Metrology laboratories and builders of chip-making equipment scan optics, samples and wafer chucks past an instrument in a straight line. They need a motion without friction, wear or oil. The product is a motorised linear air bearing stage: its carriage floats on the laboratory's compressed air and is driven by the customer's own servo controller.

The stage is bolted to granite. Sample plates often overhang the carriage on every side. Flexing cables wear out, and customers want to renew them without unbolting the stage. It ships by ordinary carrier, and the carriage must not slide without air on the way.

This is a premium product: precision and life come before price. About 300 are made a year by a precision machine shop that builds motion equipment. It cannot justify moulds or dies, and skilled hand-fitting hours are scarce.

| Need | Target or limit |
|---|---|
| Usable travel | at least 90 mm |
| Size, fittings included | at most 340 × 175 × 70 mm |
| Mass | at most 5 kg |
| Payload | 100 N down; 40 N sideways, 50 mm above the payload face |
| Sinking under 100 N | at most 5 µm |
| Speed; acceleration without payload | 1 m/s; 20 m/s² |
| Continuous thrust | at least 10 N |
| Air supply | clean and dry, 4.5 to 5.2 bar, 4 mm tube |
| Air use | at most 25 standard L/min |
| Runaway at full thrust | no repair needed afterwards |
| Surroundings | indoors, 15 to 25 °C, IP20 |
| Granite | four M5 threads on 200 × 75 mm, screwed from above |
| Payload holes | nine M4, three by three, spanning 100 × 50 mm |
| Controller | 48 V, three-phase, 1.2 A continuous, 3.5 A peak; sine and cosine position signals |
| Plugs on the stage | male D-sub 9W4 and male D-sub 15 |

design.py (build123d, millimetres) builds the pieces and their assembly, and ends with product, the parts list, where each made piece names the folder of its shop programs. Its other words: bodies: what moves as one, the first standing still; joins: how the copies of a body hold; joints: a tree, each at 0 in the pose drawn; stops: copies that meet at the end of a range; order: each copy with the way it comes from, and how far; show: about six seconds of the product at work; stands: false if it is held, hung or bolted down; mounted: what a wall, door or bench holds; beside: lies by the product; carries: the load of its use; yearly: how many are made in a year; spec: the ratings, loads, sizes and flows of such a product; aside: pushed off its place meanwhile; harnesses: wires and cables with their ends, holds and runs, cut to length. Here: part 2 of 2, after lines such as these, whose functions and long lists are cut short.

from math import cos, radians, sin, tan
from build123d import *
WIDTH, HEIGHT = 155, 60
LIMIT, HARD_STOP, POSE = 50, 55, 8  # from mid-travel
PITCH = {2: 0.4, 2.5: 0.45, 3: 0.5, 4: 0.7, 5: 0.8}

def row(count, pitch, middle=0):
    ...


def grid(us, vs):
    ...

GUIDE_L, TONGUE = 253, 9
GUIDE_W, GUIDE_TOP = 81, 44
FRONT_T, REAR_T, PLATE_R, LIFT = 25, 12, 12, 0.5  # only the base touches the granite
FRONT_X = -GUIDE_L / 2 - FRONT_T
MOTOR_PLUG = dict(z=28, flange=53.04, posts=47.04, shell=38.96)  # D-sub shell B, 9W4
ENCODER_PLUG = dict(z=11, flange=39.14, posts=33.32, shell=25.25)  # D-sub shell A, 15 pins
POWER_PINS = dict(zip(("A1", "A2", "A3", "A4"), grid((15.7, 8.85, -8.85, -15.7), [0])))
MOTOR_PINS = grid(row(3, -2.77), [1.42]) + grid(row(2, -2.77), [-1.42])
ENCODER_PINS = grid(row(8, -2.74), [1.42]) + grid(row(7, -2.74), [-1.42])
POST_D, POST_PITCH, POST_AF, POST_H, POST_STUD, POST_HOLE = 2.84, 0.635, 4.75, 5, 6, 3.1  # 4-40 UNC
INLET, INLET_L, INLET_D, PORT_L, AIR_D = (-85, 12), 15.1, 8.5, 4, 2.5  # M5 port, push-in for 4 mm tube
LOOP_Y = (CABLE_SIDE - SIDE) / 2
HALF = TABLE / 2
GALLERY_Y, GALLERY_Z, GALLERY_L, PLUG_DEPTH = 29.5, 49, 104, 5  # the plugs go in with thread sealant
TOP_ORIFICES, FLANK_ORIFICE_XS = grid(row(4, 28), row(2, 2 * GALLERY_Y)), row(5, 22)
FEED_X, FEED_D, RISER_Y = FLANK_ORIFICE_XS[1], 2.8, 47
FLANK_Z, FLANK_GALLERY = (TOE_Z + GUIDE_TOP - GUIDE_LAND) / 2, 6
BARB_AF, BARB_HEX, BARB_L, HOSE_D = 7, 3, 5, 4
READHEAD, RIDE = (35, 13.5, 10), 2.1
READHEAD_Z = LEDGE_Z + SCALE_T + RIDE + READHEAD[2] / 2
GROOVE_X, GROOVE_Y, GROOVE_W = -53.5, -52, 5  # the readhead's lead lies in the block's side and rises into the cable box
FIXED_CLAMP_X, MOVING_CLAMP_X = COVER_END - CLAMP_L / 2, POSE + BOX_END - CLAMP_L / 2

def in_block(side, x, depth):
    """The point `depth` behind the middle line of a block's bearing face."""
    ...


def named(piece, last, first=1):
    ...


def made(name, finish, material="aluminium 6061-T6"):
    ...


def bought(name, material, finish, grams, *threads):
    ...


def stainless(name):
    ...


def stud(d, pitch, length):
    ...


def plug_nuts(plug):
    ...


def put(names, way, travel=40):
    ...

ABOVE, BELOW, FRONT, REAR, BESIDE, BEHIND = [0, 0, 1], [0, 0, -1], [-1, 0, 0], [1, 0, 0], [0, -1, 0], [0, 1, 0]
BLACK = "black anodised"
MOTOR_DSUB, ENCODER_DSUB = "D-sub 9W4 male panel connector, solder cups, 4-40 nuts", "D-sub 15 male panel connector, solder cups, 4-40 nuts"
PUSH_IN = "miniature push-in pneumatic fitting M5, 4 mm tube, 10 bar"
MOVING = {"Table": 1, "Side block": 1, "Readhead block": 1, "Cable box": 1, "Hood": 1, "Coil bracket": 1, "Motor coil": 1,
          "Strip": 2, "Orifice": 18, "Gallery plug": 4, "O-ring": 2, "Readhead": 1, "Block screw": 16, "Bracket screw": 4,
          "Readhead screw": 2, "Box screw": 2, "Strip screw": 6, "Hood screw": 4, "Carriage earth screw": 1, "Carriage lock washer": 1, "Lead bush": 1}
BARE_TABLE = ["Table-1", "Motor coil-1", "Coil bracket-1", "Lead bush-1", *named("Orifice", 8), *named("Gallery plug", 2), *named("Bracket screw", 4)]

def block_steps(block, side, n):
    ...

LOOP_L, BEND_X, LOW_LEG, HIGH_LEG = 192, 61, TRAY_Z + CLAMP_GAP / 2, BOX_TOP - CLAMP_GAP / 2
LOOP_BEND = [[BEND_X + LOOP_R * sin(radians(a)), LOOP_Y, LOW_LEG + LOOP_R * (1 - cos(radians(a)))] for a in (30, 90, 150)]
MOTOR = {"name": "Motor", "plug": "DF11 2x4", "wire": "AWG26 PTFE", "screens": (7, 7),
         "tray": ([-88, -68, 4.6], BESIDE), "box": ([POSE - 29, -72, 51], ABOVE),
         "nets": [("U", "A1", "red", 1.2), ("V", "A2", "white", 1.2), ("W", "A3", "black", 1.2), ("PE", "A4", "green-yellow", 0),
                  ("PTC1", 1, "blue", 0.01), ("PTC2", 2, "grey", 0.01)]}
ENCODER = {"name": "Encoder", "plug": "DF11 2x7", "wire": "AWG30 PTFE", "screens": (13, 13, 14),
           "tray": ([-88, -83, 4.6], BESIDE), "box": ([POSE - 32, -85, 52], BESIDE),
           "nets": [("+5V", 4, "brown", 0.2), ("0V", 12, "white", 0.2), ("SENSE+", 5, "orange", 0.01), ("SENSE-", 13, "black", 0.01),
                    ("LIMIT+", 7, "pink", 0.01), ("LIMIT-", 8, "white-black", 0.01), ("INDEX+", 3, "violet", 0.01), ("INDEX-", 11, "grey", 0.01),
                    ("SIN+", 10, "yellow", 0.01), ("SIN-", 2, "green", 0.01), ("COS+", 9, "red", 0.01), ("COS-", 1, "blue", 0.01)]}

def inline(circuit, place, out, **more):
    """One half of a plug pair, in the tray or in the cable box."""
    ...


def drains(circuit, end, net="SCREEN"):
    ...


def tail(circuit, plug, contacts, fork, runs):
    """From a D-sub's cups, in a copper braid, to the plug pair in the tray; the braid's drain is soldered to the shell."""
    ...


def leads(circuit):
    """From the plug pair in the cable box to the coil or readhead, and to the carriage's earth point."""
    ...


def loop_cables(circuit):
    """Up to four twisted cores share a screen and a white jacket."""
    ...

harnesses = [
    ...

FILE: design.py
    {"name": "Readhead lead", "after": "Readhead screw-1",
     "ends": {"unit": {"on": "Readhead-1", "by": "lead", "at": [POSE - READHEAD[0] / 2, GROOVE_Y - 2, READHEAD_Z], "out": FRONT,
                       "pins": {str(pin): [POSE - READHEAD[0] / 2, y, z] for pin, (y, z) in zip(range(1, 14), grid(row(4, 0.8, GROOVE_Y - 2), row(4, 0.8, READHEAD_Z)))}},
              "pair": inline(ENCODER, "box", FRONT, mates="Loop.Encoder out", after="Tray screw-2")},
     "holds": {"root": {"by": "glue", "on": "Readhead block-1", "at": [POSE - 34, GROOVE_Y - 2, READHEAD_Z], "along": FRONT},
               "rise": {"by": "glue", "on": "Readhead block-1", "at": [POSE + GROOVE_X, GROOVE_Y - 2, 32], "along": ABOVE}},
     "runs": [{"via": ["unit", 16.7, "root", 28, "rise", 55, [POSE + GROOVE_X, -61, 44], [POSE - 51, -72, 52], [POSE - 40, -84, 54], "pair"], "cover": "braid"}],
     "wires": leads(ENCODER) + drains(ENCODER, "unit.13")},
    tail(MOTOR, MOTOR_PLUG, {**POWER_PINS, **dict(enumerate(MOTOR_PINS, 1))}, [-138, -28, 9],
         [["cups", 50, [-132, -8, 24], [-133, -17, 15], "fork"], ["shell", 30, [-140, -12, 20], [-138, -20, 12], "fork"],
          {"via": ["fork", 65, [-138, -58, 9], [-125, -68, 6], "tape", 20.5, "pair"], "cover": "braid"}]),
    tail(ENCODER, ENCODER_PLUG, dict(enumerate(ENCODER_PINS, 1)), [-139.5, -32, 4.5],
         [["cups", 37, [-138.5, -18, 6], "fork"], ["shell", 28, [-140, -16, 5], "fork"],
          {"via": ["fork", 70, [-139.5, -62, 5], [-125, -77, 5], "tape", 20.5, "pair"], "cover": "braid"}]),
    {"name": "Loop", "after": "Tray screw-2",
     "ends": {**{f"{circuit['name']} {end}": inline(circuit, place, REAR) for circuit in (MOTOR, ENCODER) for end, place in (("in", "tray"), ("out", "box"))},
              "inlet": {"on": "Hose barb-1", "by": "fitting", "at": [BARB_HEX - GUIDE_L / 2, *INLET], "out": REAR},
              "table": {"on": "Hose barb-2", "by": "fitting", "at": [POSE + FEED_X, -HALF - BARB_HEX, GALLERY_Z], "out": BESIDE}},
     "holds": {"fixed": {"by": "Tray cover-1", "at": [FIXED_CLAMP_X, LOOP_Y, LOW_LEG], "along": REAR, "row": BESIDE},
               "moving": {"by": "Cable box-1", "at": [MOVING_CLAMP_X, LOOP_Y, HIGH_LEG], "along": FRONT, "row": BESIDE}},
     "runs": [["inlet", 125.5, [-88, -78, 12], "fixed"], ["Motor in", 86, "fixed"], ["Encoder in", 86, "fixed"],
              {"via": ["fixed", LOOP_L, *LOOP_BEND, "moving"], "cover": "white bonded"},
              ["moving", 32, "table"], ["moving", 25.5, "Motor out"], ["moving", 29.5, "Encoder out"]],  # the jackets end at the rib
     "cables": [*loop_cables(MOTOR), {"kind": "white PU hose 4x2.5", "d": HOSE_D, "from": "inlet", "to": "table"}, *loop_cables(ENCODER)]},
]

product = {
    "name": "Linear air bearing stage",
    "yearly": 300,
    "pieces": {
        **made("Base", BLACK), **made("Guide", BLACK), **made("Connector plate", BLACK), **made("End plate", BLACK),
        **made("Tray", BLACK, "aluminium 5052-H32"), **made("Tray cover", BLACK),
        **made("Track yoke", "nickel", "mild steel S235"), **made("Upper yoke", "nickel", "mild steel S235"),
        **made("Table", BLACK), **made("Side block", BLACK), **made("Readhead block", BLACK), **made("Cable box", BLACK),
        **made("Hood", BLACK), **made("Coil bracket", BLACK),
        **made("Strip", "blue anodised", "aluminium 5052-H32"),
        **made("Shipping restraint", "red anodised", "aluminium 5052-H32"),
        "Motor coil": bought("ironless linear motor coil unit, 3 phases in star, 40 mm cycle, 9.4 N/A, 1.2 A, 48 V 25 W, with PTC thermistor 100 C", "copper in epoxy", "black plastic", 35),
        "Magnet": bought("NdFeB block magnet N45H 17 x 18 x 3.5, nickel plated", "magnet NdFeB", "nickel", 8),
        "Orifice": bought("drilled orifice 0.25 mm in a brass slip-fit body 3 x 2.5", "brass", "brass", 0.14),
        "O-ring": {"bought": "ORING 3x1", "material": "rubber NBR"},
        "Scale": bought("encoder tape scale, 20 um pitch with index mark, self-adhesive, 6 x 190", "stainless steel", "blackened steel", 2),
        "Scale end clamp": bought("adhesive end clamp for 6 mm tape scale", "aluminium", "dark grey paint", 1.7),
        "Limit magnet": bought("adhesive limit magnet for encoder 10 x 3 x 1.8", "magnet NdFeB", "black paint", 0.4),
        "Readhead": bought("optical encoder readhead 5 V 1 W, 1 Vpp sine, index and two limits", "zinc", "dark grey paint", 12),
        "Bumper": bought("polyurethane screw-on bumper 12 x 14, 90 Shore A", "rubber PU", "#3a2e24 plastic", 1.4),
        "Motor plug shell": bought(MOTOR_DSUB, "steel", "nickel", 8, *plug_nuts(MOTOR_PLUG)),
        "Motor plug insert": bought(MOTOR_DSUB, "PBT-GF30 V0", "black plastic", 1.7),
        "Motor power pin": bought(MOTOR_DSUB, "brass", "gold", 1),
        "Motor signal pin": bought(MOTOR_DSUB, "brass", "gold", 0.08),
        "Encoder plug shell": bought(ENCODER_DSUB, "steel", "nickel", 6, *plug_nuts(ENCODER_PLUG)),
        "Encoder plug insert": bought(ENCODER_DSUB, "PBT-GF30 V0", "black plastic", 1.2),
        "Encoder pin": bought(ENCODER_DSUB, "brass", "gold", 0.08),
        "Jack post": bought("D-sub jack post 4-40 UNC", "brass", "nickel", 0.9, stud(POST_D, POST_PITCH, POST_STUD)),
        "Air inlet": bought(PUSH_IN, "brass", "nickel", 4.5, stud(5, PITCH[5], PORT_L)),
        "Air inlet collar": bought(PUSH_IN, "pom", "black plastic", 0.1),
        "Hose barb": bought("miniature barb fitting M5 with gasket, for 4 x 2.5 tube", "brass", "nickel", 1.7, stud(5, PITCH[5], PORT_L)),
        "Earth lock washer": bought("spring lock washer M4, DIN 127 B, 4.1 x 7.6 x 0.9", "stainless spring steel 301", "stainless steel", 0.2),
        "Carriage lock washer": bought("spring lock washer M3, DIN 127 B, 3.1 x 6.2 x 0.8", "stainless spring steel 301", "stainless steel", 0.12),
        "Lead bush": bought("nylon insulating bush 4.5 x 3.7 x 8", "PA6", "white plastic", 0.05),
        "Standoff": stainless("STANDOFF M3x16"), "Gallery plug": stainless("ISO4026 M3x4"),
        "Earth washer": stainless("ISO7089 M4"), "Earth screw": stainless("ISO7380 M4x8"), "Carriage earth screw": stainless("ISO7380 M3x6"),
        "Cover screw": stainless("ISO7380 M3x8"), "Tray screw": stainless("ISO10642 M2.5x6"),
        "Guide screw": stainless("ISO4762 M5x16"), "Plate screw": stainless("ISO4762 M3x12"),
        "Bumper screw": stainless("ISO4762 M3x10"), "Track screw": stainless("ISO4762 M2.5x20"),
        "Block screw": stainless("ISO4762 M3x16"), "Bracket screw": stainless("ISO4762 M2.5x12"),
        "Readhead screw": stainless("ISO4762 M2.5x16"), "Box screw": stainless("ISO4762 M3x10"),
        "Strip screw": stainless("ISO10642 M2x6"), "Hood screw": stainless("ISO10642 M2x8"),
        "Tray flange screw": stainless("ISO4762 M2.5x6"), "Yoke screw": stainless("ISO4762 M2.5x10"), "Restraint screw": stainless("ISO4762 M4x8"),
    },
    "bodies": {"frame": ["Base-1"], "carriage": [copy for piece, count in MOVING.items() for copy in named(piece, count)] + ["Hose barb-2"]},
    "joins": [  # screws go in with threadlocker; those of the earth points have lock washers
        *[[magnet, yoke, "glue"] for magnet, yoke in zip(named("Magnet", 20), ["Track yoke-1"] * 10 + ["Upper yoke-1"] * 10)],
        ["Motor coil-1", "Coil bracket-1", "glue"], ["Lead bush-1", "Coil bracket-1", "glue"],
        *[[orifice, seat, "glue"] for orifice, seat in zip(named("Orifice", 18), ["Table-1"] * 8 + ["Side block-1"] * 5 + ["Readhead block-1"] * 5)],
        ["Air inlet collar-1", "Air inlet-1", "press"],  # it is captive, and slides in to free the tube
        *[[f"{plug} plug insert-1", f"{plug} plug shell-1", "crimp"] for plug in ("Motor", "Encoder")],
        *[[pin, "Motor plug insert-1", "press"] for pin in named("Motor power pin", 4) + named("Motor signal pin", 5)],
        *[[pin, "Encoder plug insert-1", "press"] for pin in named("Encoder pin", 15)],
        *[[standoff, "Tray-1", "press"] for standoff in named("Standoff", 4)],
        *[[copy, "Base-1", "glue"] for copy in ["Scale-1", *named("Scale end clamp", 2), *named("Limit magnet", 2)]],
    ],
    # The carriage has no brake: only the servo holds it. Limit sensors end its working travel before the bumpers.
    "joints": [{"name": "travel", "type": "slide", "on": "frame", "moves": "carriage", "at": [POSE, 0, GUIDE_TOP], "axis": [1, 0, 0],
                "range": [-HARD_STOP - POSE, HARD_STOP - POSE]}],
    "stops": [{"joint": "travel", "at": end * HARD_STOP - POSE, "between": [block, bumper]}
              for (end, block), bumper in zip(grid((-1, 1), ("Readhead block-1", "Side block-1")), named("Bumper", 4))],
    "order": [
        {"put": ["Base-1"]}, put("Guide-1", ABOVE), put(named("Guide screw", 8), ABOVE, 50),
        # The magnets are bonded to the open halves, which a screw jig then lets together
        {"group": "upper yoke", "steps": [{"put": ["Upper yoke-1"]}, put(named("Magnet", 20, 11), BELOW)]},
        {"group": "track", "steps": [{"put": ["Track yoke-1"]}, put(named("Magnet", 10), ABOVE), put("@upper yoke", ABOVE), put(named("Yoke screw", 6), BELOW)]},
        {"group": "forcer", "steps": [{"put": ["Motor coil-1"]}, put("Coil bracket-1", BESIDE), put("Lead bush-1", ABOVE)]},
        # The coil is fixed and wired on the bench; the track is slid over it on plastic shims, and both go straight down into the guide
        {"group": "table", "steps": [
            {"put": ["Table-1"]}, put(named("Orifice", 8), BELOW, 10), put(named("Gallery plug", 2), REAR),
            put("@forcer", BELOW), put(named("Bracket screw", 4), ABOVE), put("@track", BEHIND)]},
        put("@table", ABOVE),
        *[{**put(screws, ABOVE), "aside": dict.fromkeys(BARE_TABLE, [shift, 0, 0])}
          for screws, shift in ((named("Track screw", 3), HARD_STOP), (named("Track screw", 5, 4), -HARD_STOP))],
        {"group": "side block", "steps": block_steps("Side block-1", 1, 1)},
        {"group": "readhead block", "steps": block_steps("Readhead block-1", -1, 2)},
        {"put": ["@side block"], "path": [[0, 0, -1.5], [0, 40, 0]]}, put(named("Block screw", 8), ABOVE),
        {"put": ["@readhead block"], "path": [[0, 0, -1.5], [0, -40, 0]]}, put(named("Block screw", 16, 9), ABOVE), put("Hose barb-2", BESIDE),
        # The scale is laid by an applicator on the readhead's seat, with the carriage afloat, so that it follows the travel
        {"put": ["Scale-1"], "path": [[0, 0, 0.5], [0, -20, 0]]},
        {"put": named("Scale end clamp", 2) + named("Limit magnet", 2), "path": [[0, 0, 0.5], [0, -20, 0]]},
        put("Readhead-1", BESIDE), put(named("Readhead screw", 2), BESIDE),
        {"put": ["Cable box-1"], "path": [[0, 0, -14], [0, -20, 0]]}, {"put": named("Box screw", 2), "path": [[0, -12, 0], [0, 0, 30]]},  # turned with a ball-end key
        put("Carriage lock washer-1", ABOVE), put("Carriage earth screw-1", ABOVE),
        # The D-sub plugs get their tails on the bench, before they go into the plate
        {"group": "motor plug", "steps": [{"put": ["Motor plug shell-1", "Motor plug insert-1", *named("Motor power pin", 4), *named("Motor signal pin", 5)]}]},
        {"group": "encoder plug", "steps": [{"put": ["Encoder plug shell-1", "Encoder plug insert-1", *named("Encoder pin", 15)]}]},
        {"group": "connector plate", "steps": [
            {"put": ["Connector plate-1"]}, put("@motor plug", REAR), put("@encoder plug", REAR),
            put(named("Jack post", 4), FRONT), put(["Air inlet-1", "Air inlet collar-1"], FRONT), put("Hose barb-1", REAR),
            put("Earth washer-1", FRONT), put("Earth lock washer-1", FRONT), put("Earth screw-1", FRONT),
            put(named("Bumper", 2), REAR), put(named("Bumper screw", 2), REAR)]},
        {"group": "end plate", "steps": [{"put": ["End plate-1"]}, put(named("Bumper", 4, 3), FRONT), put(named("Bumper screw", 4, 3), FRONT)]},
        put("@connector plate", FRONT), put("@end plate", REAR), put(named("Plate screw", 12), BELOW),
        {"group": "tray", "steps": [{"put": ["Tray-1"]}, put(named("Standoff", 4), BELOW)]},
        put("@tray", BELOW), {"put": named("Tray flange screw", 3), "path": [[0, -20, 0], [0, 0, 20], [0, -30, 0]]}, put(named("Tray screw", 2), BESIDE),
        {"put": ["Tray cover-1"], "path": [[0, 0, 18], [0, -60, 0]]}, put(named("Cover screw", 4), ABOVE, 12),
        put("Hood-1", ABOVE), put(named("Hood screw", 4), ABOVE), put(named("Strip", 2), ABOVE), put(named("Strip screw", 6), ABOVE),
        put(["Shipping restraint-1", *named("Restraint screw", 2)], ABOVE),
    ],
    "show": [{"move": {"travel": LIMIT - POSE}, "seconds": 1}, {"move": {"travel": -LIMIT - POSE}, "seconds": 2},
             {"move": {"travel": LIMIT - POSE}, "seconds": 2}, {"move": {"travel": 0}, "seconds": 1}],
    "harnesses": harnesses,
    "carries": [{"on": ["Table-1"], "newtons": 100}],
    "stands": False, "mounted": ["Base-1"], "beside": ["Shipping restraint-1", *named("Restraint screw", 2)],
    "spec": {
        "size": [INLET_L + FRONT_T + GUIDE_L + REAR_T, WIDTH, HEIGHT], "grams": 4200, "volts": 48, "watts": 25, "ip": 20,
        "bar": 5.2, "range_c": [15, 25], "meets": ["clean dry air"],
        "wetted": ["Connector plate-1", "Table-1", "Side block-1", "Readhead block-1", "Guide-1", "Air inlet-1",
                   *named("Hose barb", 2), *named("Gallery plug", 4), *named("O-ring", 2), *named("Orifice", 18)],
        "mates": [["Table-1", "M4", [POSE, 0, HEIGHT], ABOVE], ["Base-1", "holes 200 x 75", [0, 0, 0], BELOW],
                  ["Connector plate-1", "M5", [FRONT_X, *INLET], FRONT],
                  ["Motor plug shell-1", "D-sub 9W4", [FRONT_X, 0, MOTOR_PLUG["z"]], FRONT],
                  ["Encoder plug shell-1", "D-sub 15", [FRONT_X, 0, ENCODER_PLUG["z"]], FRONT]],
        "work": [{"drive": "travel", "by": "motor", "out": "travel", "travel": 2 * HARD_STOP, "newtons": 11.1, "rated": 33.2}],
        "loads": [{"on": "Table-1", "newtons": 100, "way": BELOW, "at": [POSE, 0, HEIGHT]},
                  {"on": "Table-1", "newtons": 40, "way": BESIDE, "at": [POSE, 0, HEIGHT + 50]}, {"in": "Table-1", "bar": 5.2}],
        # Each flow ends in a gallery; from there the air leaves through the orifices and the films
        "flows": [{"of": "air", "bar": 5.2, "in": [FRONT_X - INLET_L + 1, *INLET], "out": list(outlet), "bore": 1.5} for outlet in (
            (POSE + TOP_ORIFICES[-1][0], GALLERY_Y, GALLERY_Z), (POSE + TOP_ORIFICES[-1][0], -GALLERY_Y, GALLERY_Z),
            in_block(1, POSE + FLANK_ORIFICE_XS[-1], FLANK_GALLERY), in_block(-1, POSE + FLANK_ORIFICE_XS[-1], FLANK_GALLERY))],
    },
}
